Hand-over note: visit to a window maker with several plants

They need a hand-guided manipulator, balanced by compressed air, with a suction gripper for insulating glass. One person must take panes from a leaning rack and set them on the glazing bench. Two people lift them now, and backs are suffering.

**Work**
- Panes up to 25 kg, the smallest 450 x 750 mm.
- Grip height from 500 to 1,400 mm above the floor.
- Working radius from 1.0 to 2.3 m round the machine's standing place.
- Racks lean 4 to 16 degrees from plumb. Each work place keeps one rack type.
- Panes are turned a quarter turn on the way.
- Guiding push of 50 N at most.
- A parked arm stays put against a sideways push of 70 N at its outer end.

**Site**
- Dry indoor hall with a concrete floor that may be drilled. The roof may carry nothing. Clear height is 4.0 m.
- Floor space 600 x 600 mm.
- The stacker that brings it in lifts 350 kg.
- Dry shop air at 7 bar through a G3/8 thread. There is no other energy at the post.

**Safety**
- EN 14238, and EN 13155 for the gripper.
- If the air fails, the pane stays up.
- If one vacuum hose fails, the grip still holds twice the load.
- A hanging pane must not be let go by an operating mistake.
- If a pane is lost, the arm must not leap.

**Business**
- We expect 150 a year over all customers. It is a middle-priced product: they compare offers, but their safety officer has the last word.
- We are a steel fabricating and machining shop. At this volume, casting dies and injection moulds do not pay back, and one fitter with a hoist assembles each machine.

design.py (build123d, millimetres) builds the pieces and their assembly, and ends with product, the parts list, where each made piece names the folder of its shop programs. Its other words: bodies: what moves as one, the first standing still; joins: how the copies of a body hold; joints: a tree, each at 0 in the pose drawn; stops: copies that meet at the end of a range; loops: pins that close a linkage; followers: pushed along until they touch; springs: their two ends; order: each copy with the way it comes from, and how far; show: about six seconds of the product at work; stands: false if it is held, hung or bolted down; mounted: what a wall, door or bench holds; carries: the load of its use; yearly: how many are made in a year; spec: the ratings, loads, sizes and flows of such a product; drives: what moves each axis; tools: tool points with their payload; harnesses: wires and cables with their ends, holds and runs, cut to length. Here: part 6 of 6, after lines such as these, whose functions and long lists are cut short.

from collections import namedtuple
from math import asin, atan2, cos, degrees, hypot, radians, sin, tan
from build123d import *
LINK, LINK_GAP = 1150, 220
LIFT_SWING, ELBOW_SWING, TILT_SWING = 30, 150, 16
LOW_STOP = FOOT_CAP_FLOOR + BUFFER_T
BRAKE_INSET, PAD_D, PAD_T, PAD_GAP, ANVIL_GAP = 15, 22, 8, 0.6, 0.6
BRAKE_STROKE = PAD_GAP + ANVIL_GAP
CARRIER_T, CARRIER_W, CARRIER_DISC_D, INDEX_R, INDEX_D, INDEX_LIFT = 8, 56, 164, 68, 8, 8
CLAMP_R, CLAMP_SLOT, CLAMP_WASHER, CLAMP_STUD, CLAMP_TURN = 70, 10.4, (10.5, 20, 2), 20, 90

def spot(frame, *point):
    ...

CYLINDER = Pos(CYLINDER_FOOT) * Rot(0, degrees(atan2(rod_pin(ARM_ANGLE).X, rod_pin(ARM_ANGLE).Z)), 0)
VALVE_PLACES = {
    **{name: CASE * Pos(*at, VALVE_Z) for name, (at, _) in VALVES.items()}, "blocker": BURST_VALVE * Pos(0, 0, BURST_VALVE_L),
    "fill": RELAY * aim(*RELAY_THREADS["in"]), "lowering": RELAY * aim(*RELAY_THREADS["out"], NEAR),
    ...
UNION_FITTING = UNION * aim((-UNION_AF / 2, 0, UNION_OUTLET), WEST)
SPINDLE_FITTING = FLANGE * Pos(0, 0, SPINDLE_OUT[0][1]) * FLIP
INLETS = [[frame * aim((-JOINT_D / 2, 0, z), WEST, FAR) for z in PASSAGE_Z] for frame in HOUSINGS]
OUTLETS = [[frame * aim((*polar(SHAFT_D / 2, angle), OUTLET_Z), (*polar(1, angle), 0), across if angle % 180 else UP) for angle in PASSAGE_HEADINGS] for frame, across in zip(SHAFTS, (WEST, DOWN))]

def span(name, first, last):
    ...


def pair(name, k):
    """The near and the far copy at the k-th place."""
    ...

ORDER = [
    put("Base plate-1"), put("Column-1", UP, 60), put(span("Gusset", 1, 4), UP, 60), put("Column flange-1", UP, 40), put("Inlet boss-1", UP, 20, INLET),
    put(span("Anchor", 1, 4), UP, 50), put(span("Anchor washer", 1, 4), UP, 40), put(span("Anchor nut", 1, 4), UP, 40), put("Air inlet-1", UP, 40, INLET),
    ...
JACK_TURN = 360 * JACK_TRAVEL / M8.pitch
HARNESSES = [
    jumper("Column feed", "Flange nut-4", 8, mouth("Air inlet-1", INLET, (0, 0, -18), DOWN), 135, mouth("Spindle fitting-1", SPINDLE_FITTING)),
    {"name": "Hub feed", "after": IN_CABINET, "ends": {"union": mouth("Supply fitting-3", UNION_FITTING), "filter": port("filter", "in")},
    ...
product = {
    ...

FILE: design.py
    "harnesses": HARNESSES,
    "order": ORDER,
    "show": [
        {"move": {"stroke": 85}, "seconds": 1.2},
        {"move": {"slew": 40, "elbow": 70, "swivel": -60, "index": INDEX_LIFT}, "seconds": 1.8},
        {"move": {"spin": 90}, "seconds": 1.2},
        {"move": {"index": 0}, "seconds": 0.2},
        {"move": {"stroke": -60, "slew": 60, "swivel": -110}, "seconds": 1.8},
        {"move": {"slew float": ANVIL_GAP, "elbow float": ANVIL_GAP, "slew brake": BRAKE_STROKE, "elbow brake": BRAKE_STROKE, "tilt clamp": CLAMP_TURN}, "seconds": 0.3},
        {"move": {"tilt jack": 0.6 * JACK_TURN}, "seconds": 1},
        {"move": {"tilt clamp": 0}, "seconds": 0.3},
    ],
    # The load is the 25 kg pane on the cups; the work is the same load on the links' length.
    "carries": [{"on": span("Cup plate", 1, 4), "newtons": 245}],
    "stands": False,
    "mounted": ["Base plate-1", *span("Anchor", 1, 4)],
    "spec": {
        "grams": 240000,
        "mates": [["Inlet boss-1", "G3/8"], *([copy, "G1/4"] for copy in span("Cup block", 1, 4))],
        "loads": [{"in": copy, "bar": 8} for copy in ("Barrel-1", *pair("Brake barrel", 1))],
        "work": [{"drive": "stroke", "by": "fluid", "out": "lift", "travel": 2 * LIFT_SWING, "newtons": 245 * LINK, "rated": 5500}],
        "flows": [{"of": "air", "bar": 7, "in": spot(start, 0, 0, 8), "out": spot(end, 0, 0, 8), "bore": bore} for start, end, bore in (
            (SPINDLE_FITTING, UNION_FITTING, 6), (VALVE_PLACES["blocker"], CYLINDER * Pos(0, 0, LOW_STOP), 6), (INLETS[0][2], OUTLETS[0][2], 3))],
    },
}
